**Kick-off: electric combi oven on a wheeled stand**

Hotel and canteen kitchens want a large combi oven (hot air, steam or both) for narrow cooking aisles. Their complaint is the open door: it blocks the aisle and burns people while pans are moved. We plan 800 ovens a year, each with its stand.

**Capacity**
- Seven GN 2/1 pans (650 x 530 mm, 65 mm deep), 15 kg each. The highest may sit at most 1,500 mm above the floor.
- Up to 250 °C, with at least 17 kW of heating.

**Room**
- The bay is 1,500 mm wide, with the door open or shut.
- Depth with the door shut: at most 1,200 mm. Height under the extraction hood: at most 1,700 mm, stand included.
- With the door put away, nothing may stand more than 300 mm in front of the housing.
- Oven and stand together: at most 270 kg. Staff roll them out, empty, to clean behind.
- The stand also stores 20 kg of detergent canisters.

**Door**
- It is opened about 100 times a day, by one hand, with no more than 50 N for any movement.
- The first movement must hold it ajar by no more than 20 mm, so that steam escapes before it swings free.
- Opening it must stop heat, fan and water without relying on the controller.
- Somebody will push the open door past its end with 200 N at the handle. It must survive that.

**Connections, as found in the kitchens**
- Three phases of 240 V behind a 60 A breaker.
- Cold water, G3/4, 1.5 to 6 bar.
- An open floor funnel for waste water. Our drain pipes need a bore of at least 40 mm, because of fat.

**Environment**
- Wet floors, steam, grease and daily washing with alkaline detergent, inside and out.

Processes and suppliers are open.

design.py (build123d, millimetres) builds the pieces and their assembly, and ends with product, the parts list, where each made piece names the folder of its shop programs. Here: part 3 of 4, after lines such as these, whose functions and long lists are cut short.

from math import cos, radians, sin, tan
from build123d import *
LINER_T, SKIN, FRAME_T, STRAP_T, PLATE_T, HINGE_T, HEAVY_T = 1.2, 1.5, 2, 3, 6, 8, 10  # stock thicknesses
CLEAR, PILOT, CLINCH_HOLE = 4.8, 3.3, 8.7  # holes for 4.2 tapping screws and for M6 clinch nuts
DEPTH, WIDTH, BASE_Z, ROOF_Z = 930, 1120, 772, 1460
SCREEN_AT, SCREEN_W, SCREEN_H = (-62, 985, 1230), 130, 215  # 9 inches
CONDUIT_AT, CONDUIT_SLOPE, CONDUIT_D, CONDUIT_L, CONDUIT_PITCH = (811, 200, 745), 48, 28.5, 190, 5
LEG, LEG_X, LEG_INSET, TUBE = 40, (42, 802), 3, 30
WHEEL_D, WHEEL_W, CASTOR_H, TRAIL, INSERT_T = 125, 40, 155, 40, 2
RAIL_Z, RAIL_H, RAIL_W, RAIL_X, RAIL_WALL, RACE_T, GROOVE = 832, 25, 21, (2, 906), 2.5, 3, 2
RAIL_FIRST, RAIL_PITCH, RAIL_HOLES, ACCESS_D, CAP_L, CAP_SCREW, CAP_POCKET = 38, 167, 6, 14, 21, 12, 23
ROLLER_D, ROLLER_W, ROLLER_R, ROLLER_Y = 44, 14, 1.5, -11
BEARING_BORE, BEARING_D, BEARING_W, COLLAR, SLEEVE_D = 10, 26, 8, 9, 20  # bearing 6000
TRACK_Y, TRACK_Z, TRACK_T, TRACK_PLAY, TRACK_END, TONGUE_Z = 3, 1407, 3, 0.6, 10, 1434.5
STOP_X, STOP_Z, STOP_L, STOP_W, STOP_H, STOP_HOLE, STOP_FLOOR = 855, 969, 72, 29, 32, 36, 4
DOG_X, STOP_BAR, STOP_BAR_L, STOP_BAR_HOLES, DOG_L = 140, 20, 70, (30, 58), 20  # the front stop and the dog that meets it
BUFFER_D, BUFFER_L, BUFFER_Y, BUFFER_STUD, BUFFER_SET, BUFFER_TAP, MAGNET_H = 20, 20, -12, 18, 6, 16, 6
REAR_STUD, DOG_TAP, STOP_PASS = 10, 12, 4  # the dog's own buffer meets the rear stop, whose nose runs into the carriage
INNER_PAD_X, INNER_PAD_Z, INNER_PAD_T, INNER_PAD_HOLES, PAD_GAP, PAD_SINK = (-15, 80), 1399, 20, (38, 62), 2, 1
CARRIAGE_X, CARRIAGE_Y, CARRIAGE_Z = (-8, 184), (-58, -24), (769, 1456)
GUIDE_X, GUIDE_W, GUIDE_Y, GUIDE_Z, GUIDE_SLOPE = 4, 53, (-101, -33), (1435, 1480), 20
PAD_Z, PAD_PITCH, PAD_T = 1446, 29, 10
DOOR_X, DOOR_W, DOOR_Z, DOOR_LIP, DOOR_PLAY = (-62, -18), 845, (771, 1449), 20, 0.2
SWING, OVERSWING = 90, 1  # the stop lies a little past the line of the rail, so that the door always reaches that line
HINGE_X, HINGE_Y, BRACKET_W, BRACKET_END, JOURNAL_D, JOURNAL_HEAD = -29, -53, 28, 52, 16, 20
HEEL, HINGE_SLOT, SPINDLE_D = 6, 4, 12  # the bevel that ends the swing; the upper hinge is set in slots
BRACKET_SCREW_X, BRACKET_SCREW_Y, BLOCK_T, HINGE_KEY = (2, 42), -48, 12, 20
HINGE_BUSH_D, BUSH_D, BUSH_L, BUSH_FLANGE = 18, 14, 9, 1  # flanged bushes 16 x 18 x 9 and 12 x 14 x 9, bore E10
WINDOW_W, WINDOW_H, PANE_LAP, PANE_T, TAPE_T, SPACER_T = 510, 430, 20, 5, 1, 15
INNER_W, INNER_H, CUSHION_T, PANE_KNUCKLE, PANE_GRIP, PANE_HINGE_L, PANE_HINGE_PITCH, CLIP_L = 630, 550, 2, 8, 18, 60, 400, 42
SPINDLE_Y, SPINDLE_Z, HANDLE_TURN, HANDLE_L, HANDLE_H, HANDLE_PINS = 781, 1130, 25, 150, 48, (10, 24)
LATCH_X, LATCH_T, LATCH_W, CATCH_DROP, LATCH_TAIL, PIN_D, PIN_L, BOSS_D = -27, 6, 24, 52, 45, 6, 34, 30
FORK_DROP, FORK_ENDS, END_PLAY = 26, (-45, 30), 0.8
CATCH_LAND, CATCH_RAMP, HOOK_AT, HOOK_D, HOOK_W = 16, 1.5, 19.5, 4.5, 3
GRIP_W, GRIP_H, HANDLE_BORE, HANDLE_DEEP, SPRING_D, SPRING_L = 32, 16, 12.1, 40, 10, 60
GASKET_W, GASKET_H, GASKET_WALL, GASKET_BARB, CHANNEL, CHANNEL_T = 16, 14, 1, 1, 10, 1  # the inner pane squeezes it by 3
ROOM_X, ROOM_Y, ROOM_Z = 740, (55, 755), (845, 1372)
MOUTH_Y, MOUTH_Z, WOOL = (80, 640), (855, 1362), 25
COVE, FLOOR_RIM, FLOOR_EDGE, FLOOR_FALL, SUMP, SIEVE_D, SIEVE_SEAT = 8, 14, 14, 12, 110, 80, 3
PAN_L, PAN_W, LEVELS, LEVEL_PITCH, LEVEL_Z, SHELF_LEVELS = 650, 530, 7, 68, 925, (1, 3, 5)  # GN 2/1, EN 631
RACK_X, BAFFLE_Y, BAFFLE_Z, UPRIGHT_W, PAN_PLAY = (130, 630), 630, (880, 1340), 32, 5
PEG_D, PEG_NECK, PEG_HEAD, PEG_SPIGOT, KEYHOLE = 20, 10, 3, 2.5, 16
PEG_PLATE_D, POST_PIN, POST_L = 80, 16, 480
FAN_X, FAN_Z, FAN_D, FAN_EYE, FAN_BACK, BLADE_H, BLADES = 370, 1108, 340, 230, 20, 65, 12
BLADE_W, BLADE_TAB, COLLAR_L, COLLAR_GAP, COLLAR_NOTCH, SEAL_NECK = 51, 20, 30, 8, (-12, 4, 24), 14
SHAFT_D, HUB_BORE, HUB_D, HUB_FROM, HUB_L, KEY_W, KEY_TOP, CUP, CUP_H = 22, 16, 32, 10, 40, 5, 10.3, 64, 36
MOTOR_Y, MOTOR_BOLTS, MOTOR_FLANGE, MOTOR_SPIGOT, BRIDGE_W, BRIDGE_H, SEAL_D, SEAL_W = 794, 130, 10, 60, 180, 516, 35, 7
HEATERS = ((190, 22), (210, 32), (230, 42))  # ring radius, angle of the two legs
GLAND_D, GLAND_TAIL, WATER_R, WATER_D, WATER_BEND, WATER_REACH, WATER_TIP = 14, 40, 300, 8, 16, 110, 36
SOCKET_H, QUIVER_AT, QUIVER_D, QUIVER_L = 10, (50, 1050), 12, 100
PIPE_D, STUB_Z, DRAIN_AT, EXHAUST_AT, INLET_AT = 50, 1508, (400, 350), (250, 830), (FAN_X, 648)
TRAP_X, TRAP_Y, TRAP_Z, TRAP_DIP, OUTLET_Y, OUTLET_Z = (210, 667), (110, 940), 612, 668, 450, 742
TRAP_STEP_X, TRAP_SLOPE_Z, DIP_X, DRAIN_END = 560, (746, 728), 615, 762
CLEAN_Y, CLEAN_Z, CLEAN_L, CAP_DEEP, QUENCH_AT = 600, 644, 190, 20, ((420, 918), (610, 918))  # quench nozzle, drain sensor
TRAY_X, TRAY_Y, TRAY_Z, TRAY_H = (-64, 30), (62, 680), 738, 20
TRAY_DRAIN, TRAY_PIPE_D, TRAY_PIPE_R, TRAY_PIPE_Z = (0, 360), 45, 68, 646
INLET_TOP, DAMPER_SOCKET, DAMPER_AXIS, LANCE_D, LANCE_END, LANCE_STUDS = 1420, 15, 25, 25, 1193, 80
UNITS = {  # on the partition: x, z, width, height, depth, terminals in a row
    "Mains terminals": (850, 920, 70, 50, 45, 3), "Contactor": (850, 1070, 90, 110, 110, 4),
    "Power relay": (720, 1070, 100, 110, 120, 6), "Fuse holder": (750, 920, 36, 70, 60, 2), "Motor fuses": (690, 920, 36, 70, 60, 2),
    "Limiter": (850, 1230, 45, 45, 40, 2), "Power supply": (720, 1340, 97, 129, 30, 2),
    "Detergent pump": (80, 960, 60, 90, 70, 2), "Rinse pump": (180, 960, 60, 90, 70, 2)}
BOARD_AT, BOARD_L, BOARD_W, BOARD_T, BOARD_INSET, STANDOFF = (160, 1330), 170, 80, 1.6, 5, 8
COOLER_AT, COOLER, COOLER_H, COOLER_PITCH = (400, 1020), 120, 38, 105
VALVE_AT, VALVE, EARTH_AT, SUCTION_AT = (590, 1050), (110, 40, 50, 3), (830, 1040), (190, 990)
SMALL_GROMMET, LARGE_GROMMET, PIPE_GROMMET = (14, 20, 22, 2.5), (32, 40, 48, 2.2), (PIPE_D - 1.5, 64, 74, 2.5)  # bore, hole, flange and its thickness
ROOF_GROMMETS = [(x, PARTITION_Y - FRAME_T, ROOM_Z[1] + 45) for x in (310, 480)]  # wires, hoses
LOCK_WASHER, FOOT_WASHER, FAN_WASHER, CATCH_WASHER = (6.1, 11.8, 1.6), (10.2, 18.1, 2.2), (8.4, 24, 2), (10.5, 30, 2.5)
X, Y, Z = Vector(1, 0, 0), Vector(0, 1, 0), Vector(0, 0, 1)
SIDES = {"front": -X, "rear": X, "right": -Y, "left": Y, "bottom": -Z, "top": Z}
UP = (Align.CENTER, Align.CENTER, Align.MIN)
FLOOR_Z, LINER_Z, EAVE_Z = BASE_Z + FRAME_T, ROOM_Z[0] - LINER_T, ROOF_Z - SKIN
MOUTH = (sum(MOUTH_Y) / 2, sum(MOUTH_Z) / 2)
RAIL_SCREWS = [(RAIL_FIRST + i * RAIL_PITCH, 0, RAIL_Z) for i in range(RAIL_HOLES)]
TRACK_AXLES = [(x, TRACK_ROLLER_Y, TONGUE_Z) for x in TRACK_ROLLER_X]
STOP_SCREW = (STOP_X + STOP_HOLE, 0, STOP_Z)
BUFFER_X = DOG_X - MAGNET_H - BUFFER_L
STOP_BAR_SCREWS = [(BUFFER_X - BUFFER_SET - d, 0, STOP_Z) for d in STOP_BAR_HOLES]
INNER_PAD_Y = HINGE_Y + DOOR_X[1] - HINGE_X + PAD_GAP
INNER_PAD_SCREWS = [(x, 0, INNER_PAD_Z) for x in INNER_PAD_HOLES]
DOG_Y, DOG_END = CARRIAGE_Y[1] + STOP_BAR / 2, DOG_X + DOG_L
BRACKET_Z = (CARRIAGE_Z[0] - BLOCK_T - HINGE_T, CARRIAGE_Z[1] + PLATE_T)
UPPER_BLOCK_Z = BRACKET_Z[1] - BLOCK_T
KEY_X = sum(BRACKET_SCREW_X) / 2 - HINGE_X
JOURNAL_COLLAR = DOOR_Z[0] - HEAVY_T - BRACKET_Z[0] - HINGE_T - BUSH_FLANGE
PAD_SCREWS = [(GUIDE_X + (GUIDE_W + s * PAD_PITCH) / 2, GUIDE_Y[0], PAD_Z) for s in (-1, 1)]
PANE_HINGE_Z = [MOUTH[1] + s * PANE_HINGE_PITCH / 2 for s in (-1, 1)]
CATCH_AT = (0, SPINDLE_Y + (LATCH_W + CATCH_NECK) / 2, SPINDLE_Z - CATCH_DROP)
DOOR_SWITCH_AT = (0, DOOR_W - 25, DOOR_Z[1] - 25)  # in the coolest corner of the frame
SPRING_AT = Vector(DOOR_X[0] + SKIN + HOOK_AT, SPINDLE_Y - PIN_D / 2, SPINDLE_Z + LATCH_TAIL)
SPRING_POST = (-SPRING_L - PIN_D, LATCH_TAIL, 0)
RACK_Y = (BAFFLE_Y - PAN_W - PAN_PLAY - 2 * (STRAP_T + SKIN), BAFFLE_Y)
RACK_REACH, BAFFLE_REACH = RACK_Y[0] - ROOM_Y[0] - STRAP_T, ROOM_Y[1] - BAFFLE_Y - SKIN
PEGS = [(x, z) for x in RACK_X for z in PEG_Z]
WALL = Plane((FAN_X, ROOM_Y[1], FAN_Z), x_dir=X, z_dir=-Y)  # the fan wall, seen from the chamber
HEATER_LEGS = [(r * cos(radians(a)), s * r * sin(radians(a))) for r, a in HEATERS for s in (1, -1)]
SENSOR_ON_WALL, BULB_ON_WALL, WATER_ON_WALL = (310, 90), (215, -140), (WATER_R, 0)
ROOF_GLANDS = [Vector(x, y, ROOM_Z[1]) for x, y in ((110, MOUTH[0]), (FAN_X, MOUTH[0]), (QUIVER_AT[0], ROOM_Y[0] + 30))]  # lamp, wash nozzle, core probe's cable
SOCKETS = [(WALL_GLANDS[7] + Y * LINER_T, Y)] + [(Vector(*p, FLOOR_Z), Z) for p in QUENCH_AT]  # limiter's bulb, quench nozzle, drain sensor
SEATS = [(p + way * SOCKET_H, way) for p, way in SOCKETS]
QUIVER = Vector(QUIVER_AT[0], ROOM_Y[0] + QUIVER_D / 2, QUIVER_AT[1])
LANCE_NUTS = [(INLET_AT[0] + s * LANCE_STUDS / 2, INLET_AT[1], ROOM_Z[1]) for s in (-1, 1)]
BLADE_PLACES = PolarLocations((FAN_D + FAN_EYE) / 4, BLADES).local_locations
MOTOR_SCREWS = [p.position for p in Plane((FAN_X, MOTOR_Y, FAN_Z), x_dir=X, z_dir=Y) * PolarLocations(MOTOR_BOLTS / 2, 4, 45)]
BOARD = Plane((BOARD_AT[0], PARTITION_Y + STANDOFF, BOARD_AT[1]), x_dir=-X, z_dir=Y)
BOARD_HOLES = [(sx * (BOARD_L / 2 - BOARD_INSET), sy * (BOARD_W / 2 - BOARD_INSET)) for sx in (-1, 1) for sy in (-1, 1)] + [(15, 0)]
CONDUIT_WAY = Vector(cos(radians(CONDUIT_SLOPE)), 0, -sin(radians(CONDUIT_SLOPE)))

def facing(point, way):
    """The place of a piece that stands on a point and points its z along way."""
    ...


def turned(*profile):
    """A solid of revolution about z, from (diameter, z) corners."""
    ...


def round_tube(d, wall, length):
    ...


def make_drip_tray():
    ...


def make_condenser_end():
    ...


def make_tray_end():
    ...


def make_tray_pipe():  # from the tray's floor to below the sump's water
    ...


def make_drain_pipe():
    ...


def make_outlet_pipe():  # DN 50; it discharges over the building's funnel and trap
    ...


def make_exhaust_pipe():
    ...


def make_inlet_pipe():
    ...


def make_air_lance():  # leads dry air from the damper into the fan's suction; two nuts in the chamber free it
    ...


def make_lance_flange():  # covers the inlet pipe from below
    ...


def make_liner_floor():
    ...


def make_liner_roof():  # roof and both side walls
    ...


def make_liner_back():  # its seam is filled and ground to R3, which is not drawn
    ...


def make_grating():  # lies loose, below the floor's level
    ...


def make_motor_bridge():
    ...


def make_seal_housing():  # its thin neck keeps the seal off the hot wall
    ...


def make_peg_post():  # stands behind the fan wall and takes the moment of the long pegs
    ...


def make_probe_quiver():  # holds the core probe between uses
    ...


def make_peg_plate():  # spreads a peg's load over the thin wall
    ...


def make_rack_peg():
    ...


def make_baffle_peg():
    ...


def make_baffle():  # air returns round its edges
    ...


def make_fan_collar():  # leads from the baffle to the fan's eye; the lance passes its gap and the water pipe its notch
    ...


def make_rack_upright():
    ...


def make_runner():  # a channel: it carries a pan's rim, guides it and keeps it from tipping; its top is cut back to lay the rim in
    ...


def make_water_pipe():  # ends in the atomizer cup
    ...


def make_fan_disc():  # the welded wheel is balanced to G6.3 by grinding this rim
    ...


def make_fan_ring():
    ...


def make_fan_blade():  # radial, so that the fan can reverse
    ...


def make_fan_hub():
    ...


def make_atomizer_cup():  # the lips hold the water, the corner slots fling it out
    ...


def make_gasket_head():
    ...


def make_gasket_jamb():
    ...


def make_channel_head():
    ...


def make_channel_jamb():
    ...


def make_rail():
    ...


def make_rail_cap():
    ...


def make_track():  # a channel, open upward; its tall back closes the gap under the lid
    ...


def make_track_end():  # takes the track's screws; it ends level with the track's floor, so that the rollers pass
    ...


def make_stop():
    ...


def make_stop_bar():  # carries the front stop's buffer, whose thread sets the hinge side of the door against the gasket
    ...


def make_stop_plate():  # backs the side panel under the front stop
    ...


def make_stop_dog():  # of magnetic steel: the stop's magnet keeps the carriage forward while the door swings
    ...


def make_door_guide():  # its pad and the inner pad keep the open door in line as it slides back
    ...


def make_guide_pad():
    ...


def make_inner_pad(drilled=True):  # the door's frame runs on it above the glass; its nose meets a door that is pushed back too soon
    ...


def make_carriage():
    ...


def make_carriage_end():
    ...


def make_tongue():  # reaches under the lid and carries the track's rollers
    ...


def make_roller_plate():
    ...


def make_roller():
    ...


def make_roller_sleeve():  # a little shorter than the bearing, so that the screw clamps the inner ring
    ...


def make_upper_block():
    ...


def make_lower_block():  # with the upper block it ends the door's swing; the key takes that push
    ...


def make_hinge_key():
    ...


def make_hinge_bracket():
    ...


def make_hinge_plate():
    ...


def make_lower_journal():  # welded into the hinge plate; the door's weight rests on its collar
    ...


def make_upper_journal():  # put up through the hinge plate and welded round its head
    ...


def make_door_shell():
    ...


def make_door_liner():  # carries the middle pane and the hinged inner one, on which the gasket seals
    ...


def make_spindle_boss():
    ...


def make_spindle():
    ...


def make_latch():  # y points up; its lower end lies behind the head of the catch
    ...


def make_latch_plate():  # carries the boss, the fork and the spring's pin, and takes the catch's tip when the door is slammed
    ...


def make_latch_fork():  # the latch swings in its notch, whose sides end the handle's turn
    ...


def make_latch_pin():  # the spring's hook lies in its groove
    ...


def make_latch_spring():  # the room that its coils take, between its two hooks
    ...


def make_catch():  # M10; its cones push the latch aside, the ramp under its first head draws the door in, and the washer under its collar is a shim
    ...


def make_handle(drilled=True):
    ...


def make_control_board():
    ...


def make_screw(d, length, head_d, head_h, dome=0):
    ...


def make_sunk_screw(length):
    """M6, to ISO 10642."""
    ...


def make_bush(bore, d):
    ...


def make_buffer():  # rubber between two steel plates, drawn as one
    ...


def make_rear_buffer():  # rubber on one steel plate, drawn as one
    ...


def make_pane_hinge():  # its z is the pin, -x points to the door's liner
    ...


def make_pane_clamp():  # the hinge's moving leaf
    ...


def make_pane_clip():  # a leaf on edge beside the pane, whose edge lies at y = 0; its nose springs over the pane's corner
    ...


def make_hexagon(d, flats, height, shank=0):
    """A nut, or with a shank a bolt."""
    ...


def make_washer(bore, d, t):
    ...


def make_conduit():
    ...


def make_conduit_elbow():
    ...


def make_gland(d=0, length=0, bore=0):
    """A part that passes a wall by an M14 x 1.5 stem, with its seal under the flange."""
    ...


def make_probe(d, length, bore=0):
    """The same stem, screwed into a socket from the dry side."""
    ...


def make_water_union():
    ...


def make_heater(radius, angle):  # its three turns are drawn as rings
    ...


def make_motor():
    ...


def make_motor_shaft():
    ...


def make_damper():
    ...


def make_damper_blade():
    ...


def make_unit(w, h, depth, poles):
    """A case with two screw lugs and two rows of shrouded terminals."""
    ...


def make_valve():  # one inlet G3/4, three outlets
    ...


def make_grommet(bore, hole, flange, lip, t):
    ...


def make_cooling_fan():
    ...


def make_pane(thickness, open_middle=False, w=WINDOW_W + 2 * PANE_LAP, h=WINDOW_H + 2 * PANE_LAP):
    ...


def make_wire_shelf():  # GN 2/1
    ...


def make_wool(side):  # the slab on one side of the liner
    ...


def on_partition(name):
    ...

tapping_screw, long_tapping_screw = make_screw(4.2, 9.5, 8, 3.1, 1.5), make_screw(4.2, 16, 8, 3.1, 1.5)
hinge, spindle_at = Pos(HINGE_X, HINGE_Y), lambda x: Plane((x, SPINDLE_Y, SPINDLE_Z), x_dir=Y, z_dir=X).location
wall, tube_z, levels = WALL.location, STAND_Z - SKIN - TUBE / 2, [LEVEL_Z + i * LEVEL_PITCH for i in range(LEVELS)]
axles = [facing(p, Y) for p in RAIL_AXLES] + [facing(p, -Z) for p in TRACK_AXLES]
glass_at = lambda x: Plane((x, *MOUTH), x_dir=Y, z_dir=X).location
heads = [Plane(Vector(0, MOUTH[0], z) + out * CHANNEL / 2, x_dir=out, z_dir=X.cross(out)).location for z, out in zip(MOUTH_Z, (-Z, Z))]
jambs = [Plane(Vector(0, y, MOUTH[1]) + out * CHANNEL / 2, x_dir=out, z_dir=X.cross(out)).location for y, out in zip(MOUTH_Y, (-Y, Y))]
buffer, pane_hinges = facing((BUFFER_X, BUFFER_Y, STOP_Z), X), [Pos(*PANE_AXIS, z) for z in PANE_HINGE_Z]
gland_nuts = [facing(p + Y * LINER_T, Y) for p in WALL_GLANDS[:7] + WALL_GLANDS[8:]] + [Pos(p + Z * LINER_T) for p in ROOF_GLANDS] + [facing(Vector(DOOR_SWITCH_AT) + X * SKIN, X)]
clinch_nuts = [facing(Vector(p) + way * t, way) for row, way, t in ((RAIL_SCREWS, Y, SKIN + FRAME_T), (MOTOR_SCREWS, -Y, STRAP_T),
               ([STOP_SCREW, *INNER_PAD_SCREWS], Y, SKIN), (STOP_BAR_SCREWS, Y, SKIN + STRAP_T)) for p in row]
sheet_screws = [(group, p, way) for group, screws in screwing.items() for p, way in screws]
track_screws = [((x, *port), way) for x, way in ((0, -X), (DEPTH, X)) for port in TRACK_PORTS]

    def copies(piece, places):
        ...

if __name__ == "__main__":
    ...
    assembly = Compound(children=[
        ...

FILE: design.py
        facing((TRAP_X[1] - SKIN + CLEAN_L, CLEAN_Y, CLEAN_Z), X) * turned((0, 0), (PIPE_D, 0), (PIPE_D, -CAP_DEEP), (PIPE_D + 7, -CAP_DEEP), (PIPE_D + 7, 4), (0, 4)),  # Cleanout cap-1
        *copies(round_tube(22, (22 - GLAND_D) / 2, SOCKET_H), [facing(*socket) for socket in SOCKETS]),  # Probe socket
        facing(*SEATS[1]) * make_probe(10, 22, 4),  # Quench nozzle-1
        facing(*SEATS[2]) * make_probe(4, 80),  # Drain sensor-1
        Pos(*DRAIN_AT, BASE_Z) * make_grommet(*PIPE_GROMMET, FRAME_T),  # Drain grommet-1
        *copies(make_grommet(*PIPE_GROMMET, SKIN), [Pos(*p, EAVE_Z) for p in (EXHAUST_AT, INLET_AT)]),  # Lid grommet
        Pos() * make_drip_tray(),  # Drip tray-1
        *copies(make_condenser_end(), [Pos(TRAP_X[0], y, TRAP_Z) * Rot(90, 0, 0) for y in (TRAP_Y[0], TRAP_Y[1] + SKIN)]),  # Condenser end
        *copies(make_tray_end(), [Pos(TRAY_X[0], y, TRAY_Z) * Rot(90, 0, 0) for y in (TRAY_Y[0], TRAY_Y[1] + SKIN)]),  # Tray end
        Pos(*TRAY_DRAIN, TRAY_Z + SKIN) * make_tray_pipe(),  # Tray pipe-1
        Pos(*DRAIN_AT, DRAIN_END) * make_drain_pipe(),  # Drain pipe-1

        Plane((DIP_X, OUTLET_Y, OUTLET_Z), x_dir=-Z, z_dir=X).location * make_outlet_pipe(),  # Outlet pipe-1
        Pos(*EXHAUST_AT, BASE_Z) * make_exhaust_pipe(),  # Exhaust pipe-1
        Pos(*INLET_AT, ROOM_Z[1]) * make_inlet_pipe(),  # Inlet pipe-1
        Pos(*INLET_AT, LANCE_END) * make_air_lance(),  # Air lance-1
        Pos(*INLET_AT, ROOM_Z[1] - FRAME_T) * make_lance_flange(),  # Lance flange-1
        *copies(turned((0, 0), (7.5, 0), (7.5, 1), (6, 1), (6, 12), (0, 12)), [facing(p, -Z) for p in LANCE_NUTS]),  # Lance stud
        *copies(make_hexagon(6, 10, 5.2), [facing(Vector(p) - Z * FRAME_T, -Z) for p in LANCE_NUTS]),  # Lance nut
        Pos(*INLET_AT, INLET_TOP) * make_damper(),  # Damper-1
        Pos(*INLET_AT, INLET_TOP + DAMPER_AXIS) * make_damper_blade(),  # Damper blade-1
        Pos() * make_liner_floor(),  # Liner floor-1
        Pos() * make_liner_roof(),  # Liner roof-1
        Pos() * make_liner_back(),  # Liner back-1
        Pos() * make_wool("right"),  # Side wool-1
        Pos() * make_wool("left"),  # Fan wall wool-1
        Pos() * make_wool("bridge"),  # Bridge wool-1
        Pos() * make_wool("top"),  # Roof wool-1
        Pos() * make_wool("rear"),  # Back wool-1
        Pos() * make_wool("bottom"),  # Floor wool-1
        Pos(*DRAIN_AT, ROOM_Z[0] - FLOOR_FALL - SIEVE_SEAT) * make_grating(),  # Grating-1
        Pos() * make_motor_bridge(),  # Motor bridge-1
        facing(WALL.origin + Y * LINER_T, Y) * make_seal_housing(),  # Seal housing-1
        facing(WALL.origin + Y * (LINER_T + 2 * SEAL_NECK - 1 - SEAL_W), Y) * make_washer(SHAFT_D, SEAL_D + 0.09, SEAL_W),  # Shaft seal-1
        Plane((FAN_X, MOTOR_Y, FAN_Z), x_dir=X, z_dir=Y).location * make_motor(),  # Motor-1
        wall * make_motor_shaft(),  # Motor shaft-1
        *copies(make_screw(6, 20, 10, 6), [facing(p + Y * (MOTOR_FLANGE + LOCK_WASHER[2]), Y) for p in MOTOR_SCREWS]),  # Motor screw
        wall * Pos(0, 0, HUB_FROM) * make_fan_hub(),  # Fan hub-1
        wall * Pos(0, 0, FAN_BACK) * make_fan_disc(),  # Fan disc-1
        *copies(make_fan_blade(), [wall * p * Pos(0, SKIN / 2, FAN_BACK + FRAME_T + BLADE_H / 2) * Rot(90, 0, 0) for p in BLADE_PLACES]),  # Fan blade
        wall * Pos(0, 0, FAN_BACK + FRAME_T + BLADE_H) * make_fan_ring(),  # Fan ring-1
        wall * Pos(0, 0, HUB_FROM + HUB_L) * make_atomizer_cup(),  # Atomizer cup-1
        wall * Pos(0, 0, HUB_FROM + HUB_L + LINER_T) * make_washer(*FAN_WASHER),  # Fan washer-1
        wall * Pos(0, 0, HUB_FROM + HUB_L + LINER_T + FAN_WASHER[2]) * make_screw(8, 16, 13, 8),  # Fan screw, thread lock-1
        wall * make_heater(*HEATERS[0]),  # Inner heater-1
        wall * make_heater(*HEATERS[1]),  # Middle heater-1
        wall * make_heater(*HEATERS[2]),  # Outer heater-1
        wall * Pos(*SENSOR_ON_WALL) * make_gland(4, 60),  # Chamber sensor-1
        facing(*SEATS[0]) * make_probe(6, 95),  # Limiter bulb-1
        wall * Pos(*WATER_ON_WALL) * make_water_union(),  # Water union-1
        wall * make_water_pipe(),  # Water pipe-1
        facing(ROOF_GLANDS[0], -Z) * make_gland(46, 7),  # Lamp-1
        facing(ROOF_GLANDS[1], -Z) * make_gland(12, 14, 4),  # Wash nozzle-1
        facing(ROOF_GLANDS[2], -Z) * make_gland(12, 12),  # Probe gland-1
        Pos(QUIVER) * make_probe_quiver(),  # Probe quiver-1
        Pos(QUIVER + Z * QUIVER_L) * turned((0, -95), (4, -88), (4, -15), (9.6, -15), (9.6, 0), (11.6, 0), (11.6, 70), (0, 70)),  # Core probe-1
        facing(DOOR_SWITCH_AT, -X) * make_gland(10, -DOOR_X[1]),  # Door switch-1
        *copies(make_hexagon(GLAND_D, 21, 7), gland_nuts),  # Gland nut
        *copies(make_peg_plate(), [facing((x, ROOM_Y[0], z), Y) for x, z in PEGS]),  # Peg plate
        *copies(make_peg_post(), [Pos(x, ROOM_Y[1] + LINER_T + TUBE / 2, FAN_Z - POST_L / 2) for x in RACK_X]),  # Peg post
        *copies(make_rack_peg(), [facing((x, ROOM_Y[0] + STRAP_T, z), Y) for x, z in PEGS]),  # Rack peg
        *copies(make_baffle_peg(), [facing((x, ROOM_Y[1], z), -Y) for x, z in PEGS]),  # Baffle peg
        Pos() * make_baffle(),  # Baffle-1
        wall * Pos(0, 0, BAFFLE_REACH - COLLAR_L) * make_fan_collar(),  # Fan collar-1
        *copies(make_rack_upright(), [Pos(x, y, LEVEL_Z) for y in (RACK_Y[0], RACK_Y[1] - STRAP_T) for x in RACK_X]),  # Rack upright
        *copies(make_runner(), [Pos(sum(RACK_X) / 2, y, z) * Rot(0, 0, a) for y, a in ((RACK_Y[0] + STRAP_T, 0), (RACK_Y[1] - STRAP_T, 180)) for z in levels]),  # Runner
        *copies(make_wire_shelf(), [Pos(ROOM_X - PAN_L / 2, sum(RACK_Y) / 2, levels[i] + SKIN) for i in SHELF_LEVELS]),  # Wire shelf
        *copies(make_channel_head(), [p * Pos(0, -CHANNEL - SKIN) for p in heads]),  # Channel head
        *copies(make_channel_jamb(), [p * Pos(0, -CHANNEL - SKIN) for p in jambs]),  # Channel jamb
        *copies(make_gasket_head(), heads),  # Gasket head
        *copies(make_gasket_jamb(), jambs),  # Gasket jamb
        Plane((RAIL_X[0], 0, RAIL_Z), x_dir=Z, z_dir=X).location * make_rail(),  # Rail-1
        *copies(make_screw(6, 12, 10, 6), [facing(Vector(p) - Y * RAIL_WALL, -Y) for p in RAIL_SCREWS] + [facing(Vector(STOP_SCREW) - Y * STOP_FLOOR, -Y)]),  # Rail screw
        *copies(turned((6, -0.9), (CLINCH_HOLE, -0.9), (CLINCH_HOLE, 0), (11, 0), (11, 4), (6, 4)), clinch_nuts),  # Clinch nut
        Plane((RAIL_X[1], -RAIL_WALL - 0.2, RAIL_Z), x_dir=X, z_dir=-Y).location * make_rail_cap(),  # Rail cap-1
        facing((RAIL_X[1] - CAP_SCREW, -RAIL_W, RAIL_Z), -Y) * long_tapping_screw,  # Cap screw-1
        Plane((SKIN + FRAME_T, TRACK_Y, TRACK_Z), x_dir=Y, z_dir=X).location * make_track(),  # Track-1
        *copies(make_track_end(), [Plane((x, TRACK_Y, TRACK_Z), x_dir=Y, z_dir=X).location for x in (SKIN, DEPTH - SKIN - FRAME_T)]),  # Track end
        *copies(long_tapping_screw, [facing(*screw) for screw in track_screws]),  # Track screw
        Plane((STOP_X, 0, STOP_Z), x_dir=X, z_dir=-Y).location * make_stop(),  # Stop-1
        Pos() * make_stop_plate(),  # Stop plate-1
        Plane((BUFFER_X - BUFFER_SET, 0, STOP_Z), x_dir=Z, z_dir=-X).location * make_stop_bar(),  # Stop bar-1
        *copies(make_sunk_screw(30), [facing(Vector(p) - Y * STOP_BAR, -Y) for p in STOP_BAR_SCREWS]),  # Stop screw
        buffer * make_buffer(),  # Stop buffer-1
        buffer * Pos(0, 0, -BUFFER_SET) * make_hexagon(6, 10, 3),  # Stop nut-1
        buffer * Pos(0, 0, BUFFER_L) * turned((0, -5), (6, -5), (6, 0), (BUFFER_D, 0), (BUFFER_D, MAGNET_H), (0, MAGNET_H)),  # Stop magnet-1
        facing((DOG_X, DOG_Y, STOP_Z), X) * make_stop_dog(),  # Stop dog-1
        facing((DOG_END, DOG_Y, STOP_Z), X) * make_rear_buffer(),  # Rear buffer-1
        Pos(0, 0, INNER_PAD_Z) * make_inner_pad(),  # Inner pad-1
        *copies(make_sunk_screw(45), [facing(Vector(p) + Y * (INNER_PAD_Y + PAD_SINK), -Y) for p in INNER_PAD_SCREWS]),  # Inner pad screw
        Pos() * make_door_guide(),  # Door guide-1
        Plane((GUIDE_X + GUIDE_W / 2, GUIDE_Y[0] + STRAP_T, PAD_Z), x_dir=X, z_dir=Y).location * make_guide_pad(),  # Guide pad-1
        *copies(make_screw(5, 12, 9.5, 2.75, 2.2), [facing(p, -Y) for p in PAD_SCREWS]),  # Pad screw
        Pos() * make_carriage(),  # Carriage-1
        *copies(make_carriage_end(), [Pos(0, 0, CARRIAGE_Z[0]), Pos(0, 0, UPPER_BLOCK_Z - PLATE_T)]),  # Carriage end
        Pos() * make_roller_plate(),  # Roller plate-1
        Pos(0, 0, TONGUE_Z) * make_tongue(),  # Tongue-1
        *copies(make_roller_sleeve(), axles),  # Roller sleeve
        *copies(round_tube(15.1, (15.1 - BEARING_BORE) / 2, BEARING_W), [p * Pos(0, 0, COLLAR) for p in axles]),  # Bearing inner ring
        *copies(round_tube(BEARING_D, (BEARING_D - 15.3) / 2, BEARING_W), [p * Pos(0, 0, COLLAR) for p in axles]),  # Bearing outer ring
        *copies(make_roller(), [p * Pos(0, 0, COLLAR - (ROLLER_W - BEARING_W) / 2) for p in axles]),  # Roller
        *copies(make_screw(8, 25, 14, 4.4, 3.5), [p * Pos(0, 0, COLLAR + BEARING_W) for p in axles[:4]]),  # Roller screw
        *copies(make_screw(8, 30, 14, 4.4, 3.5), [p * Pos(0, 0, COLLAR + BEARING_W) for p in axles[4:]]),  # Track roller screw
        *copies(make_hexagon(8, 13, 6.8), [Pos(p) * Pos(0, 0, PLATE_T) for p in TRACK_AXLES]),  # Track roller nut
        hinge * Pos(0, 0, CARRIAGE_Z[0] - BLOCK_T) * make_lower_block(),  # Lower block-1
        hinge * Pos(KEY_X, 0, CARRIAGE_Z[0] - BLOCK_T) * make_hinge_key(),  # Hinge key-1
        hinge * Pos(0, 0, UPPER_BLOCK_Z) * make_upper_block(),  # Upper block-1
        *copies(make_hinge_bracket(), [hinge * Pos(0, 0, z) for z in BRACKET_Z]),  # Hinge bracket
        *copies(make_bush(JOURNAL_D, HINGE_BUSH_D), [hinge * facing((0, 0, BRACKET_Z[0] + HINGE_T), Z), hinge * facing((0, 0, BRACKET_Z[1]), -Z)]),  # Hinge bush
        *copies(make_bush(SPINDLE_D, BUSH_D), [spindle_at(DOOR_X[0]) * Rot(180, 0, 0), spindle_at(LATCH_X - BUSH_FLANGE - END_PLAY)]),  # Bush
        *copies(make_screw(6, 30, 10.5, 3.3, 2.7), [facing((x, BRACKET_SCREW_Y, BRACKET_Z[0]), -Z) for x in BRACKET_SCREW_X]),  # Lower hinge screw
        *copies(make_screw(6, 30, 10.5, 3.3, 2.7), [Pos(x, BRACKET_SCREW_Y, BRACKET_Z[1] + HINGE_T) for x in BRACKET_SCREW_X]),  # Upper hinge screw
        Pos() * make_door_shell(),  # Door shell-1
        Pos() * make_door_liner(),  # Door liner-1
        *copies(make_pane(PANE_T), [glass_at(DOOR_X[0] + SKIN + TAPE_T), glass_at(DOOR_X[1] - SKIN - SPACER_T - PANE_T)]),  # Pane
        *copies(Box(10, WINDOW_H, SPACER_T, align=UP), [glass_at(DOOR_X[1] - SKIN - SPACER_T) * Pos(s * (WINDOW_W / 2 + PANE_LAP - 7), 0) for s in (-1, 1)]),  # Pane spacer
        glass_at(DOOR_X[0] + SKIN) * make_pane(TAPE_T, True),  # Glazing tape-1
        glass_at(DOOR_X[1]) * make_pane(CUSHION_T, True, *[b - a + 2 * CHANNEL for a, b in (MOUTH_Y, MOUTH_Z)]),  # Pane cushion-1
        glass_at(DOOR_X[1] + CUSHION_T) * make_pane(PANE_T, False, INNER_W, INNER_H),  # Inner pane-1
        *copies(make_pane_hinge(), pane_hinges),  # Pane hinge
        *copies(make_pane_clamp(), pane_hinges),  # Pane clamp

        *copies(make_pane_clip(), [Pos(DOOR_X[1], MOUTH[0] + INNER_W / 2, z) for z in PANE_HINGE_Z]),  # Pane clip
        *copies(make_hinge_plate(), [hinge * Pos(0, 0, z) for z in (DOOR_Z[0] - HEAVY_T, DOOR_Z[1])]),  # Hinge plate

        hinge * Pos(0, 0, DOOR_Z[0] - HEAVY_T - JOURNAL_COLLAR) * make_lower_journal(),  # Lower journal-1
        hinge * Pos(0, 0, DOOR_Z[1]) * make_upper_journal(),  # Upper journal-1
        spindle_at(DOOR_X[0] + SKIN) * make_spindle_boss(),  # Spindle boss-1
        spindle_at(DOOR_X[0] + SKIN) * make_latch_plate(),  # Latch plate-1
        spindle_at(DOOR_X[0] + SKIN + STRAP_T) * Pos(0, PLATE_T - FORK_DROP) * Rot(90, 0, 0) * make_latch_fork(),  # Latch fork-1
        spindle_at(DOOR_X[0] - BUSH_FLANGE - HANDLE_DEEP) * make_spindle(),  # Spindle-1
        spindle_at(LATCH_X) * make_latch(),  # Latch-1
        *copies(make_latch_pin(), [spindle_at(DOOR_X[0] + SKIN) * p for p in (Pos(SPRING_POST), facing((0, LATCH_TAIL, 2 * HOOK_AT), -Z))]),  # Latch pin
        facing(SPRING_AT, -Y) * make_latch_spring(),  # Latch spring-1
        spindle_at(DOOR_X[0] - BUSH_FLANGE) * Rot(0, 180, 0) * make_handle(),  # Handle-1
        *copies(round_tube(4, 0.8, 18), [facing((DOOR_X[0] - BUSH_FLANGE - z, SPINDLE_Y - 9, SPINDLE_Z), Y) for z in HANDLE_PINS]),  # Handle pin
        facing(Vector(CATCH_AT) - X * CATCH_WASHER[2], -X) * make_catch(),  # Catch-1
        *copies(make_washer(*CATCH_WASHER), [facing(Vector(CATCH_AT) + X * SKIN, X), facing(CATCH_AT, -X)]),  # Catch washer
        facing(Vector(CATCH_AT) + X * (SKIN + CATCH_WASHER[2]), X) * make_hexagon(10, 16, 8.4),  # Catch nut-1
        on_partition("Mains terminals").location * make_unit(*UNITS["Mains terminals"][2:]),  # Mains terminals-1
        on_partition("Contactor").location * make_unit(*UNITS["Contactor"][2:]),  # Contactor-1
        on_partition("Power relay").location * make_unit(*UNITS["Power relay"][2:]),  # Power relay-1
        *copies(make_unit(*UNITS["Fuse holder"][2:]), [on_partition(name).location for name in ("Fuse holder", "Motor fuses")]),  # Fuse holder
        on_partition("Limiter").location * make_unit(*UNITS["Limiter"][2:]),  # Limiter-1
        on_partition("Power supply").location * make_unit(*UNITS["Power supply"][2:]),  # Power supply-1
        *copies(make_unit(*UNITS["Rinse pump"][2:]), [on_partition(name).location for name in ("Detergent pump", "Rinse pump")]),  # Pump
        BOARD.location * make_control_board(),  # Control board-1
        *copies(round_tube(4.2, 0.6, STANDOFF + FRAME_T), [BOARD.location * Pos(*p, -STANDOFF - FRAME_T) for p in BOARD_HOLES]),  # Standoff
        *copies(make_screw(3, 6, 5.6, 2.4, 1.2), [BOARD.location * Pos(*p, BOARD_T) for p in BOARD_HOLES]),  # Board screw
        Pos(*VALVE_AT, FLOOR_Z) * make_valve(),  # Water valve-1
        Pos(*COOLER_AT, FLOOR_Z) * make_cooling_fan(),  # Cooling fan-1
        Pos(*EARTH_AT, BASE_Z) * turned((0, 0), (6, 0), (6, 16), (0, 16)),  # Earth stud-1
        *copies(make_washer(*LOCK_WASHER), [Pos(*EARTH_AT, FLOOR_Z)] + [facing(p + Y * MOTOR_FLANGE, Y) for p in MOTOR_SCREWS]),  # Lock washer
        Pos(*EARTH_AT, FLOOR_Z + LOCK_WASHER[2]) * make_hexagon(6, 10, 5.2),  # Earth nut-1
        Pos(*SUCTION_AT, BASE_Z) * make_grommet(*SMALL_GROMMET, FRAME_T),  # Hose grommet-1
        facing((0, *SCREEN_AT[1:]), X) * make_grommet(*SMALL_GROMMET, SKIN),  # Screen grommet-1
        *copies(make_grommet(*LARGE_GROMMET, FRAME_T), [facing(p, Y) for p in ROOF_GROMMETS]),  # Roof grommet
        Pos(CONDUIT_AT) * make_conduit_elbow(),  # Conduit elbow-1
        Pos(*CONDUIT_AT[:2], FLOOR_Z) * make_hexagon(32, 41, 7),  # Conduit nut-1
        facing(Vector(CONDUIT_AT) + CONDUIT_WAY * 20, CONDUIT_WAY) * make_conduit(),  # Conduit-1
        *copies(tapping_screw, [facing(p, way) for _, p, way in sheet_screws]),  # Sheet screw
    ])

    def named(piece, *numbers):
        return [f"{piece}-{n}" for n in numbers]

    def first(piece, count):
        return named(piece, *range(1, count + 1))

    def made(names, material="stainless steel 304", finish="stainless steel", **more):
        return {name: {"folder": name.lower().replace(" ", "_"), "material": material, "finish": finish, **more} for name in names.split(", ")}

    def bought(name, material="stainless steel 304", finish="stainless steel", grams=None, threads=()):
        return {"bought": name, "material": material, "finish": finish, **({"grams": grams} if grams else {}), **({"threads": threads} if threads else {})}

    def thread(male, d, pitch, start, end, x=0, y=0):
        return {"male": male, "d": d, "pitch": pitch, "from": [x, y, start], "to": [x, y, end]}

    def joined(how, one, *others):
        return [[one, other, how] for other in others]

    def put(names, way=None, travel=40, **more):
        return {"put": names.split(", ") if isinstance(names, str) else names, **({"from": way, "travel": travel} if way and "path" not in more else {}), **more}

    def group(name, way, travel, *steps, **more):
        return [{"group": name, "steps": list(steps)}, put([f"@{name}"], way, travel, **more)]

    def screw_in(name, out=None):
        numbers = [(n + 1, way) for n, (of, _, way) in enumerate(sheet_screws) if of == name]
        return [put(named("Sheet screw", *[n for n, w in numbers if w == way]), way, 14, **({"path": [way * 40, out]} if out else {}))
                for way in SIDES.values() if any(w == way for _, w in numbers)]

    def through_mouth(aside, lift=0):
        return {"path": ([Z * lift] if lift else []) + [Y * aside, -X * (ROOM_X + 20)]}

    def unhooked(aside):
        return {"path": [Z * KEYHOLE, Y * aside, -Z * KEYHOLE, -X * (ROOM_X + 20)]}

    def turning(name, on, at, axis, **more):
        return {"name": name, "type": "hinge", "on": on, "moves": name, "at": at, "axis": axis, **more}

    castor, stem = "stainless swivel castor 125 x 40 with polyurethane tyre, M16 x 25, brake, 250 kg", [thread(True, GLAND_D, 1.5, -14, 0)]
    motor, damper = "oven fan motor 230 V 550 W, reversing, with built-in drive, brake and thermal cut-out", "motorised air damper DN 50, 24 V 3 W, spring return"
    pane_hinge, dry_stem = "weld-on glass door hinge for 5 mm glass, 60 long, with stop at 90 degrees", [thread(True, GLAND_D, 1.5, -SOCKET_H, 0)]
    rollers, six, axle_screws = range(1, len(axles) + 1), len(axles), first("Roller screw", 4) + first("Track roller screw", 2)
    peg_plates, runners, channels = first("Peg plate", 4), first("Runner", 2 * LEVELS), first("Channel head", 2) + first("Channel jamb", 2)
    gaskets, unlatched = first("Gasket head", 2) + first("Gasket jamb", 2), {"handle": HANDLE_TURN, "door": SWING}
    product = {
        "name": "Electric combi oven with slide-back door, on a wheeled stand",
        "yearly": 800,
        "pieces": {
            **made("Stand top, Leg, Cross tube, Side tube, Stand shelf, Foot, Foot plate, Base, Base beam, Front frame, Corner post, Right panel, Left panel, "
                   "Rear panel, Lid, Control column, Partition, Condenser, Condenser end, Dip pipe, Cleanout pipe, Drip tray, Tray end, Tray pipe, Drain pipe, Outlet pipe, Exhaust pipe, Inlet pipe, "
                   "Liner floor, Liner roof, Liner back, Grating, Motor bridge, Seal housing, Fan hub, Fan disc, Fan blade, Fan ring, Atomizer cup, "
                   "Water pipe, Air lance, Lance flange, Probe quiver, Peg plate, Peg post, Rack peg, Baffle peg, Baffle, Fan collar, Rack upright, Runner, Channel head, Channel jamb, "
                   "Stop plate, Stop bar, Door guide, Carriage, Carriage end, Roller plate, Tongue, "
                   "Lower block, Upper block, Hinge key, Hinge bracket, Door shell, Door liner, Hinge plate, Lower journal, Upper journal, "
                   "Spindle boss, Spindle, Latch, Latch plate, Latch fork, Latch pin, Latch spring"),
            **made("Roller, Roller sleeve, Catch", "stainless steel 303"), **made("Stop dog", "stainless steel 430"),
            **made("Gasket head, Gasket jamb", "silicone", "dark grey rubber", tube=GASKET_H),  # the bead is a soft tube, which the pane pinches
            **made("Rail, Track, Track end"),
            **made("Stop, Handle", "PA6-GF30", "black plastic"), **made("Rail cap", "PA6-GF30", "light grey plastic"),
            **made("Guide pad, Inner pad", "acetal (POM)", "black plastic"), **made("Control board", "FR4", "green plastic"),
            "Leg insert": bought("weld-in threaded tube insert 40 x 40 x 1.5, M16", grams=90, threads=[thread(False, 16, 2, -INSERT_T, 28)]),
            "Castor head": bought(castor, grams=200, threads=[thread(True, 16, 2, 0, 25)]), "Castor fork": bought(castor, grams=600),
            "Castor wheel": bought(castor, "rubber", "#7d8085 plastic", 550),
            "Touchscreen": bought("9 inch touchscreen terminal 24 V 8 W, with adhesive seal", "glass", "black plastic", 900),
            "Damper": bought(damper, grams=350), "Damper blade": bought(damper, grams=20),
            **{f"{side} wool": bought(f"foil-faced mineral wool slab {layers * WOOL} mm, {side.lower()}", "mineral wool", "aluminium", grams)
               for side, layers, grams in (("Side", 1, 980), ("Fan wall", 1, 670), ("Bridge", 1, 180), ("Roof", 1, 1280), ("Back", 1, 1040), ("Floor", 2, 1860))},
            "Shaft seal": bought("rotary shaft seal 22 x 35 x 7, PTFE lip in a stainless case, for dry running in steam to 260 C", "PTFE", "stainless steel", 14),
            "Motor": bought(motor, "aluminium", "grey paint", 6000), "Motor shaft": bought(motor, grams=480, threads=[thread(False, 8, 1.25, 29, 49)]),
            **{f"{name} heater": bought(f"tubular ring heater 240 V 6000 W, ring {2 * r}, M14 glands with seals", "stainless steel 321", grams=1200,
                                        threads=[thread(True, GLAND_D, 1.5, -14, 0, *leg) for leg in HEATER_LEGS[2 * i:2 * i + 2]])
               for i, (name, (r, _)) in enumerate(zip(("Inner", "Middle", "Outer"), HEATERS))},
            "Chamber sensor": bought("Pt1000 temperature sensor 400 C, M14 with seal", grams=40, threads=stem),
            "Limiter bulb": bought("limiter's capillary bulb in an M14 gland with seal", grams=55, threads=dry_stem),
            "Quench nozzle": bought("spray nozzle 1 l/min, M14 with seal", grams=40, threads=dry_stem),
            "Drain sensor": bought("Pt1000 temperature sensor 200 C, M14 with seal", grams=45, threads=dry_stem),
            "Probe socket": bought("weld socket M14 x 1.5, 22 x 10", grams=18, threads=[thread(False, GLAND_D, 1.5, 0, SOCKET_H)]),
            "Core probe": bought("Pt1000 core temperature probe 300 C, needle 4 x 95, with its cable", grams=45),
            "Probe gland": bought("cable gland M14 for 300 C, with seal", grams=35, threads=stem),
            "Cleanout cap": bought("silicone end cap for 50 mm pipe, with hose clip", "silicone", "dark grey rubber", 40),
            "Lance stud": bought("weld stud M6 x 12, ISO 13918 PT, stainless", grams=3, threads=[thread(True, 6, 1, 1, 12)]),
            "Stop buffer": bought("rubber mount 20 x 20, stud M6 x 18 and tapped hole M6", "rubber", "black rubber", 18,
                                  [thread(True, 6, 1, -BUFFER_STUD, 0), thread(False, 6, 1, BUFFER_L - 6, BUFFER_L)]),
            "Rear buffer": bought("rubber buffer 20 x 20, stud M6 x 10", "rubber", "black rubber", 13, [thread(True, 6, 1, -REAR_STUD, 0)]),
            "Stop magnet": bought("pot magnet 20 x 6 in a stainless case, stud M6, holds 40 N", grams=15, threads=[thread(True, 6, 1, -5, 0)]),
            "Water union": bought("bulkhead compression union for 8 mm tube, M14 with seal", grams=45, threads=stem),
            "Lamp": bought("halogen oven lamp 24 V 10 W, 300 C, steel body, M14 with seal", finish="white glass", grams=60, threads=stem),
            "Wash nozzle": bought("all-round spray head 6 l/min with check valves, M14 with seal", grams=40, threads=stem),
            "Door switch": bought("sealed plunger door switch 24 V 5 A, 150 C, positive opening, M14", grams=35, threads=stem),
            "Wire shelf": bought("wire shelf GN 2/1, 650 x 530", grams=1700),
            "Pane": bought("toughened low-emissivity glass pane 550 x 470 x 5", "glass", "clear glass"),
            "Inner pane": bought("toughened low-emissivity glass pane 630 x 550 x 5", "glass", "clear glass"),
            "Pane spacer": bought("hollow glazing spacer bar 430 x 10 x 15, with silicone bedding", finish="black paint", grams=55),
            "Pane cushion": bought("self-adhesive silicone glazing tape 10 x 2, 250 C", "silicone", "black rubber", 50),
            "Pane hinge": bought(pane_hinge, grams=30), "Pane clamp": bought(pane_hinge, grams=25),
            "Pane clip": {**bought("weld-on glass spring clip 47 x 0.8", "stainless spring steel 301", grams=3), "flexible": True},
            "Glazing tape": bought("self-adhesive silicone glazing tape 10 x 1, 250 C", "silicone", "black rubber", 24),
            "Bearing inner ring": {"bought": "BEARING 6000"}, "Bearing outer ring": {"bought": "BEARING 6000"},  # the sealed stainless kind
            "Bush": bought("flanged plain bush 12 x 14 x 9, flange 20, plastic", "filled pa6 with solid lubricant", "dark grey plastic", 0.8),
            "Hinge bush": bought("flanged plain bush 16 x 18 x 9, flange 24, plastic", "filled pa6 with solid lubricant", "dark grey plastic", 1),
            "Handle pin": bought("slotted spring pin ISO 8752 4 x 18, stainless", grams=1.3),
            "Mains terminals": bought("mains terminal block, 3 poles, 76 A 600 V, finger-safe", "PA6-GF30 V0", "grey plastic", 150),
            "Contactor": bought("contactor, 3 poles, 63 A 400 V, coil 24 V DC 5 W", "PA6-GF30 V0", "grey plastic", 900),
            "Power relay": bought("three-phase solid state relay 75 A on its forced-air heat sink, control 24 V DC, with built-in fan 24 V 3 W and thermal switch on the heat sink, opening at 90 C", "aluminium", "black paint", 1200),
            "Fuse holder": bought("fuse holder, 2 poles, with fuses 6 A 500 V", "PA6-GF30 V0", "white plastic", 120),
            "Limiter": bought("capillary safety temperature limiter, thermal cut-out 340 C, manual reset", finish="zinc steel", grams=100),
            "Power supply": bought("enclosed power supply 230 V to 24 V 108 W", "aluminium", "aluminium", 350),
            "Pump": bought("diaphragm dosing pump 24 V 6 W", "PP", "black plastic", 300),
            "Water valve": bought("triple solenoid water valve G3/4, 24 V 6 W a coil, closed at rest, with flow limiters of 0.4, 1 and 6 l/min", "PA6-GF30", "white plastic", 330),
            "Cooling fan": bought("axial fan 120 x 120 x 38, 24 V 5 W", "PBT-GF30", "black plastic", 250),
            "Conduit elbow": bought("conduit elbow M32 x 1.5 with cable gland and strain relief", "PA6", "black plastic", 50, [thread(True, 32, 1.5, 27, 41)]),
            "Conduit nut": bought("lock nut M32 x 1.5", "PA6", "black plastic", 6, [thread(False, 32, 1.5, 0, 7)]),
            "Conduit": bought("corrugated cable conduit 28.5", "PA6", "black plastic", 25),
            **{f"{name} grommet": {**bought(f"rubber grommet for a {hole} mm hole, {hole} x {bore}, {t} mm panel", "rubber EPDM", "black rubber", grams), "flexible": True}
               for name, (bore, hole, *_), t, grams in (("Hose", SMALL_GROMMET, FRAME_T, 2), ("Screen", SMALL_GROMMET, SKIN, 2), ("Roof", LARGE_GROMMET, FRAME_T, 6))},
            **{f"{name} grommet": {**bought(f"silicone grommet for a 64 mm hole and a 50 mm pipe, {t} mm panel", "silicone", "dark grey rubber", 16), "flexible": True}
               for name, t in (("Drain", FRAME_T), ("Lid", SKIN))},
            "Lock washer": bought("spring lock washer M6, DIN 127 B, 6.1 x 11.8 x 1.6", grams=0.9),
            "Foot washer": bought("spring lock washer M10, DIN 127 B, 10.2 x 18.1 x 2.2", grams=2.5),
            "Fan washer": bought("large washer ISO7093 M8, 24 x 2", grams=6), "Catch washer": bought("large washer ISO7093 M10, 30 x 2.5", grams=12),
            # The screws of the rail, stops, rollers, hinges and pad, and the catch's nut, are set with thread-locking compound, which has no join here
            "Rail screw": bought("ISO4762 M6x12", finish="blackened steel"),
            **{name: bought(size, "hardened stainless steel") for name, size in {  # the self-clinching kind made for stainless sheet
                "Clinch nut": "CLINCH M6", "Standoff": "STANDOFF M3x10", "Earth stud": "STUD M6x16"}.items()},
            **{name: bought(size) for name, size in {
                "Foot bolt": "ISO4017 M10x16", "Motor screw": "ISO4762 M6x20", "Fan screw, thread lock": "ISO4762 M8x16", "Gland nut": "ISO4035 M14x1.5",
                "Cap screw": "TAPPING 4.2x16", "Track screw": "TAPPING 4.2x16", "Pad screw": "ISO7380 M5x12",
                "Roller screw": "ISO7380 M8x25", "Track roller screw": "ISO7380 M8x30", "Track roller nut": "ISO4032 M8",
                "Lower hinge screw": "ISO7380 M6x30", "Upper hinge screw": "ISO7380 M6x30", "Catch nut": "ISO4032 M10",
                "Stop screw": "ISO10642 M6x30", "Inner pad screw": "ISO10642 M6x45", "Stop nut": "ISO4035 M6", "Lance nut": "ISO4032 M6",
                "Board screw": "ISO7045 M3x6", "Earth nut": "ISO4032 M6",
                "Sheet screw": "TAPPING 4.2x9.5"}.items()}},
        "bodies": {
            "frame": ["Base-1"],
            "carriage": ["Carriage-1", "Roller plate-1", "Stop dog-1", "Rear buffer-1", "Tongue-1", *first("Carriage end", 2), *first("Roller sleeve", six), *first("Bearing inner ring", six),
                         *axle_screws, *first("Track roller nut", 2), "Lower block-1", "Upper block-1", "Hinge key-1", *first("Hinge bracket", 2), *first("Hinge bush", 2),
                         *first("Lower hinge screw", 2), *first("Upper hinge screw", 2)],
            "door": ["Door shell-1", "Door liner-1", "Lower journal-1", "Upper journal-1", "Spindle boss-1", "Latch plate-1", "Latch fork-1", "Latch spring-1", "Latch pin-1",
                     "Glazing tape-1", "Pane cushion-1", *[c for name in ("Pane", "Pane spacer", "Pane hinge", "Pane clip", "Hinge plate", "Bush") for c in first(name, 2)],
                     *[c for step in screw_in("Door screw") for c in step["put"]]],
            "pane": ["Inner pane-1", *first("Pane clamp", 2)],
            "handle": ["Handle-1", *first("Handle pin", 2), "Spindle-1", "Latch-1", "Latch pin-2"],
            "fan": ["Motor shaft-1", "Fan hub-1", "Fan disc-1", "Fan ring-1", "Atomizer cup-1", "Fan washer-1", "Fan screw, thread lock-1", *first("Fan blade", BLADES)],
            "damper": ["Damper blade-1"],
            **{f"roller {n}": [f"Roller-{n}", f"Bearing outer ring-{n}"] for n in rollers},
            **{f"shelf {n}": [f"Wire shelf-{n}"] for n in (1, 2, 3)},
            **{f"swivel {n}": [f"Castor fork-{n}"] for n in (1, 2, 3, 4)}, **{f"wheel {n}": [f"Castor wheel-{n}"] for n in (1, 2, 3, 4)}},
        "joins": [  # seams are TIG welded; lapped sheet and wire are resistance welded
            *joined("weld", "Stand top-1", *first("Cross tube", 2), *first("Side tube", 2)), *joined("weld", "Stand shelf-1", *first("Leg", 4)),
            *[j for tube, legs in (("Cross tube-1", (1, 3)), ("Cross tube-2", (2, 4)), ("Side tube-1", (1, 2)), ("Side tube-2", (3, 4))) for j in joined("weld", tube, *named("Leg", *legs))],
            *[j for n in (1, 2, 3, 4) for j in ([f"Leg insert-{n}", f"Leg-{n}", "weld"], [f"Foot plate-{n}", f"Foot-{n}", "weld"])],
            *joined("weld", "Base-1", *first("Foot", 4), *first("Base beam", 2), *first("Corner post", 2), "Front frame-1", "Right panel-1", "Condenser-1",
                    *first("Condenser end", 2), "Drip tray-1", "Exhaust pipe-1", *named("Probe socket", 2, 3)),
            *joined("press", "Base-1", *first("Clinch nut", RAIL_HOLES), "Earth stud-1"), *joined("press", "Motor bridge-1", *named("Clinch nut", 7, 8, 9, 10)),
            *joined("press", "Right panel-1", *named("Clinch nut", 11, 12, 13)), *joined("press", "Stop plate-1", *named("Clinch nut", 14, 15)),
            *joined("weld", "Right panel-1", "Front frame-1", "Corner post-1", "Stop plate-1"), *joined("weld", "Front frame-1", *channels),
            *joined("weld", "Condenser-1", "Outlet pipe-1", "Cleanout pipe-1", "Tray pipe-1", *first("Condenser end", 2)), ["Dip pipe-1", "Outlet pipe-1", "weld"],
            *joined("weld", "Drip tray-1", "Tray pipe-1", *first("Tray end", 2)), ["Cleanout cap-1", "Cleanout pipe-1", "clamp"],
            *joined("weld", "Track-1", *first("Track end", 2)),
            ["Door guide-1", "Lid-1", "weld"], ["Air lance-1", "Lance flange-1", "weld"], ["Fan collar-1", "Baffle-1", "weld"],
            *joined("weld", "Liner floor-1", "Liner roof-1", "Liner back-1", "Front frame-1", "Drain pipe-1", "Channel head-1"),

            *joined("weld", "Liner roof-1", "Liner back-1", "Front frame-1", "Inlet pipe-1", "Seal housing-1", "Motor bridge-1", "Probe socket-1", "Probe quiver-1",
                    "Channel head-2", *peg_plates, *first("Peg post", 2), *first("Baffle peg", 4), *first("Lance stud", 2)),
            *[[seat, peg, "weld"] for seat, peg in zip(peg_plates + named("Peg post", 1, 1, 2, 2), first("Rack peg", 4) + first("Baffle peg", 4))],
            ["Grating-1", "Liner floor-1", "rests"], ["Core probe-1", "Probe quiver-1", "rests"],
            ["Floor wool-1", "Base-1", "glue"], *joined("glue", "Liner roof-1", "Side wool-1", "Fan wall wool-1", "Bridge wool-1", "Roof wool-1"),
            ["Back wool-1", "Liner back-1", "glue"],  # all the wool is held by weld pins and foil tape
            ["Shaft seal-1", "Seal housing-1", "press"], ["Damper-1", "Inlet pipe-1", "glue"],  # silicone sealant

            *[[f"{name} grommet-{n}", panel, "snap"] for name, count, panel in (("Hose", 1, "Base-1"), ("Drain", 1, "Base-1"), ("Screen", 1, "Front frame-1"),
                                                                                ("Roof", 2, "Partition-1"), ("Lid", 2, "Lid-1")) for n in range(1, count + 1)],
            ["Water pipe-1", "Water union-1", "crimp"],  # the union's nut draws a ferrule onto the pipe
            ["Conduit-1", "Conduit elbow-1", "press"],  # claws in the elbow catch in the corrugations
            ["Touchscreen-1", "Control column-1", "glue"],  # by the elastic foam seal that it is sold with, which is not drawn
            ["Fan hub-1", "Fan disc-1", "weld"], *[j for blade in first("Fan blade", BLADES) for j in joined("weld", blade, "Fan disc-1", "Fan ring-1")],
            *[j for n in range(4) for j in joined("weld", f"Rack upright-{n + 1}", *(runners[:LEVELS] if n < 2 else runners[LEVELS:]))],
            *joined("rests", "Baffle-1", *first("Baffle peg", 4)),
            *[j for n in (1, 2) for j in joined("rests", f"Rack upright-{n}", *named("Rack peg", 2 * n - 1, 2 * n)) + joined("rests", f"Rack upright-{n + 2}", *named("Baffle peg", 2 * n - 1, 2 * n))],
            *[[strip, "Front frame-1", "snap"] for strip in gaskets],
            *[j for head in first("Gasket head", 2) for j in joined("glue", head, *first("Gasket jamb", 2))],  # the mitres are vulcanized into one closed frame
            *joined("weld", "Carriage-1", "Roller plate-1", "Tongue-1", *first("Carriage end", 2)), *joined("weld", "Roller plate-1", "Carriage end-1", "Stop dog-1"),
            *[[f"Bearing outer ring-{n}", f"Roller-{n}", "glue"] for n in rollers],  # retaining compound
            ["Hinge key-1", "Hinge bracket-1", "weld"], ["Upper block-1", "Hinge bracket-2", "weld"],
            *[[f"Hinge bush-{n}", f"Hinge bracket-{n}", "press"] for n in (1, 2)], *joined("press", "Spindle boss-1", *first("Bush", 2)),
            *joined("weld", "Door shell-1", "Latch plate-1", *first("Hinge plate", 2)), *joined("weld", "Latch plate-1", "Spindle boss-1", "Latch fork-1", "Latch pin-1"),
            ["Lower journal-1", "Hinge plate-1", "weld"], ["Upper journal-1", "Hinge plate-2", "weld"],
            *joined("glue", "Glazing tape-1", "Door shell-1", "Pane-1"), ["Pane cushion-1", "Door liner-1", "glue"],
            *joined("weld", "Door liner-1", *first("Pane hinge", 2), *first("Pane clip", 2)),
            *[j for n in (1, 2) for j in joined("glue", f"Pane spacer-{n}", "Pane-2", "Door liner-1")], *joined("glue", "Inner pane-1", *first("Pane clamp", 2)),  # silicone adhesive
            *joined("weld", "Latch-1", "Spindle-1", "Latch pin-2"), *joined("press", "Spindle-1", *first("Handle pin", 2)),
            *joined("press", "Partition-1", *first("Standoff", 5))],  # self-clinching, as are the clinch nuts and the earth stud
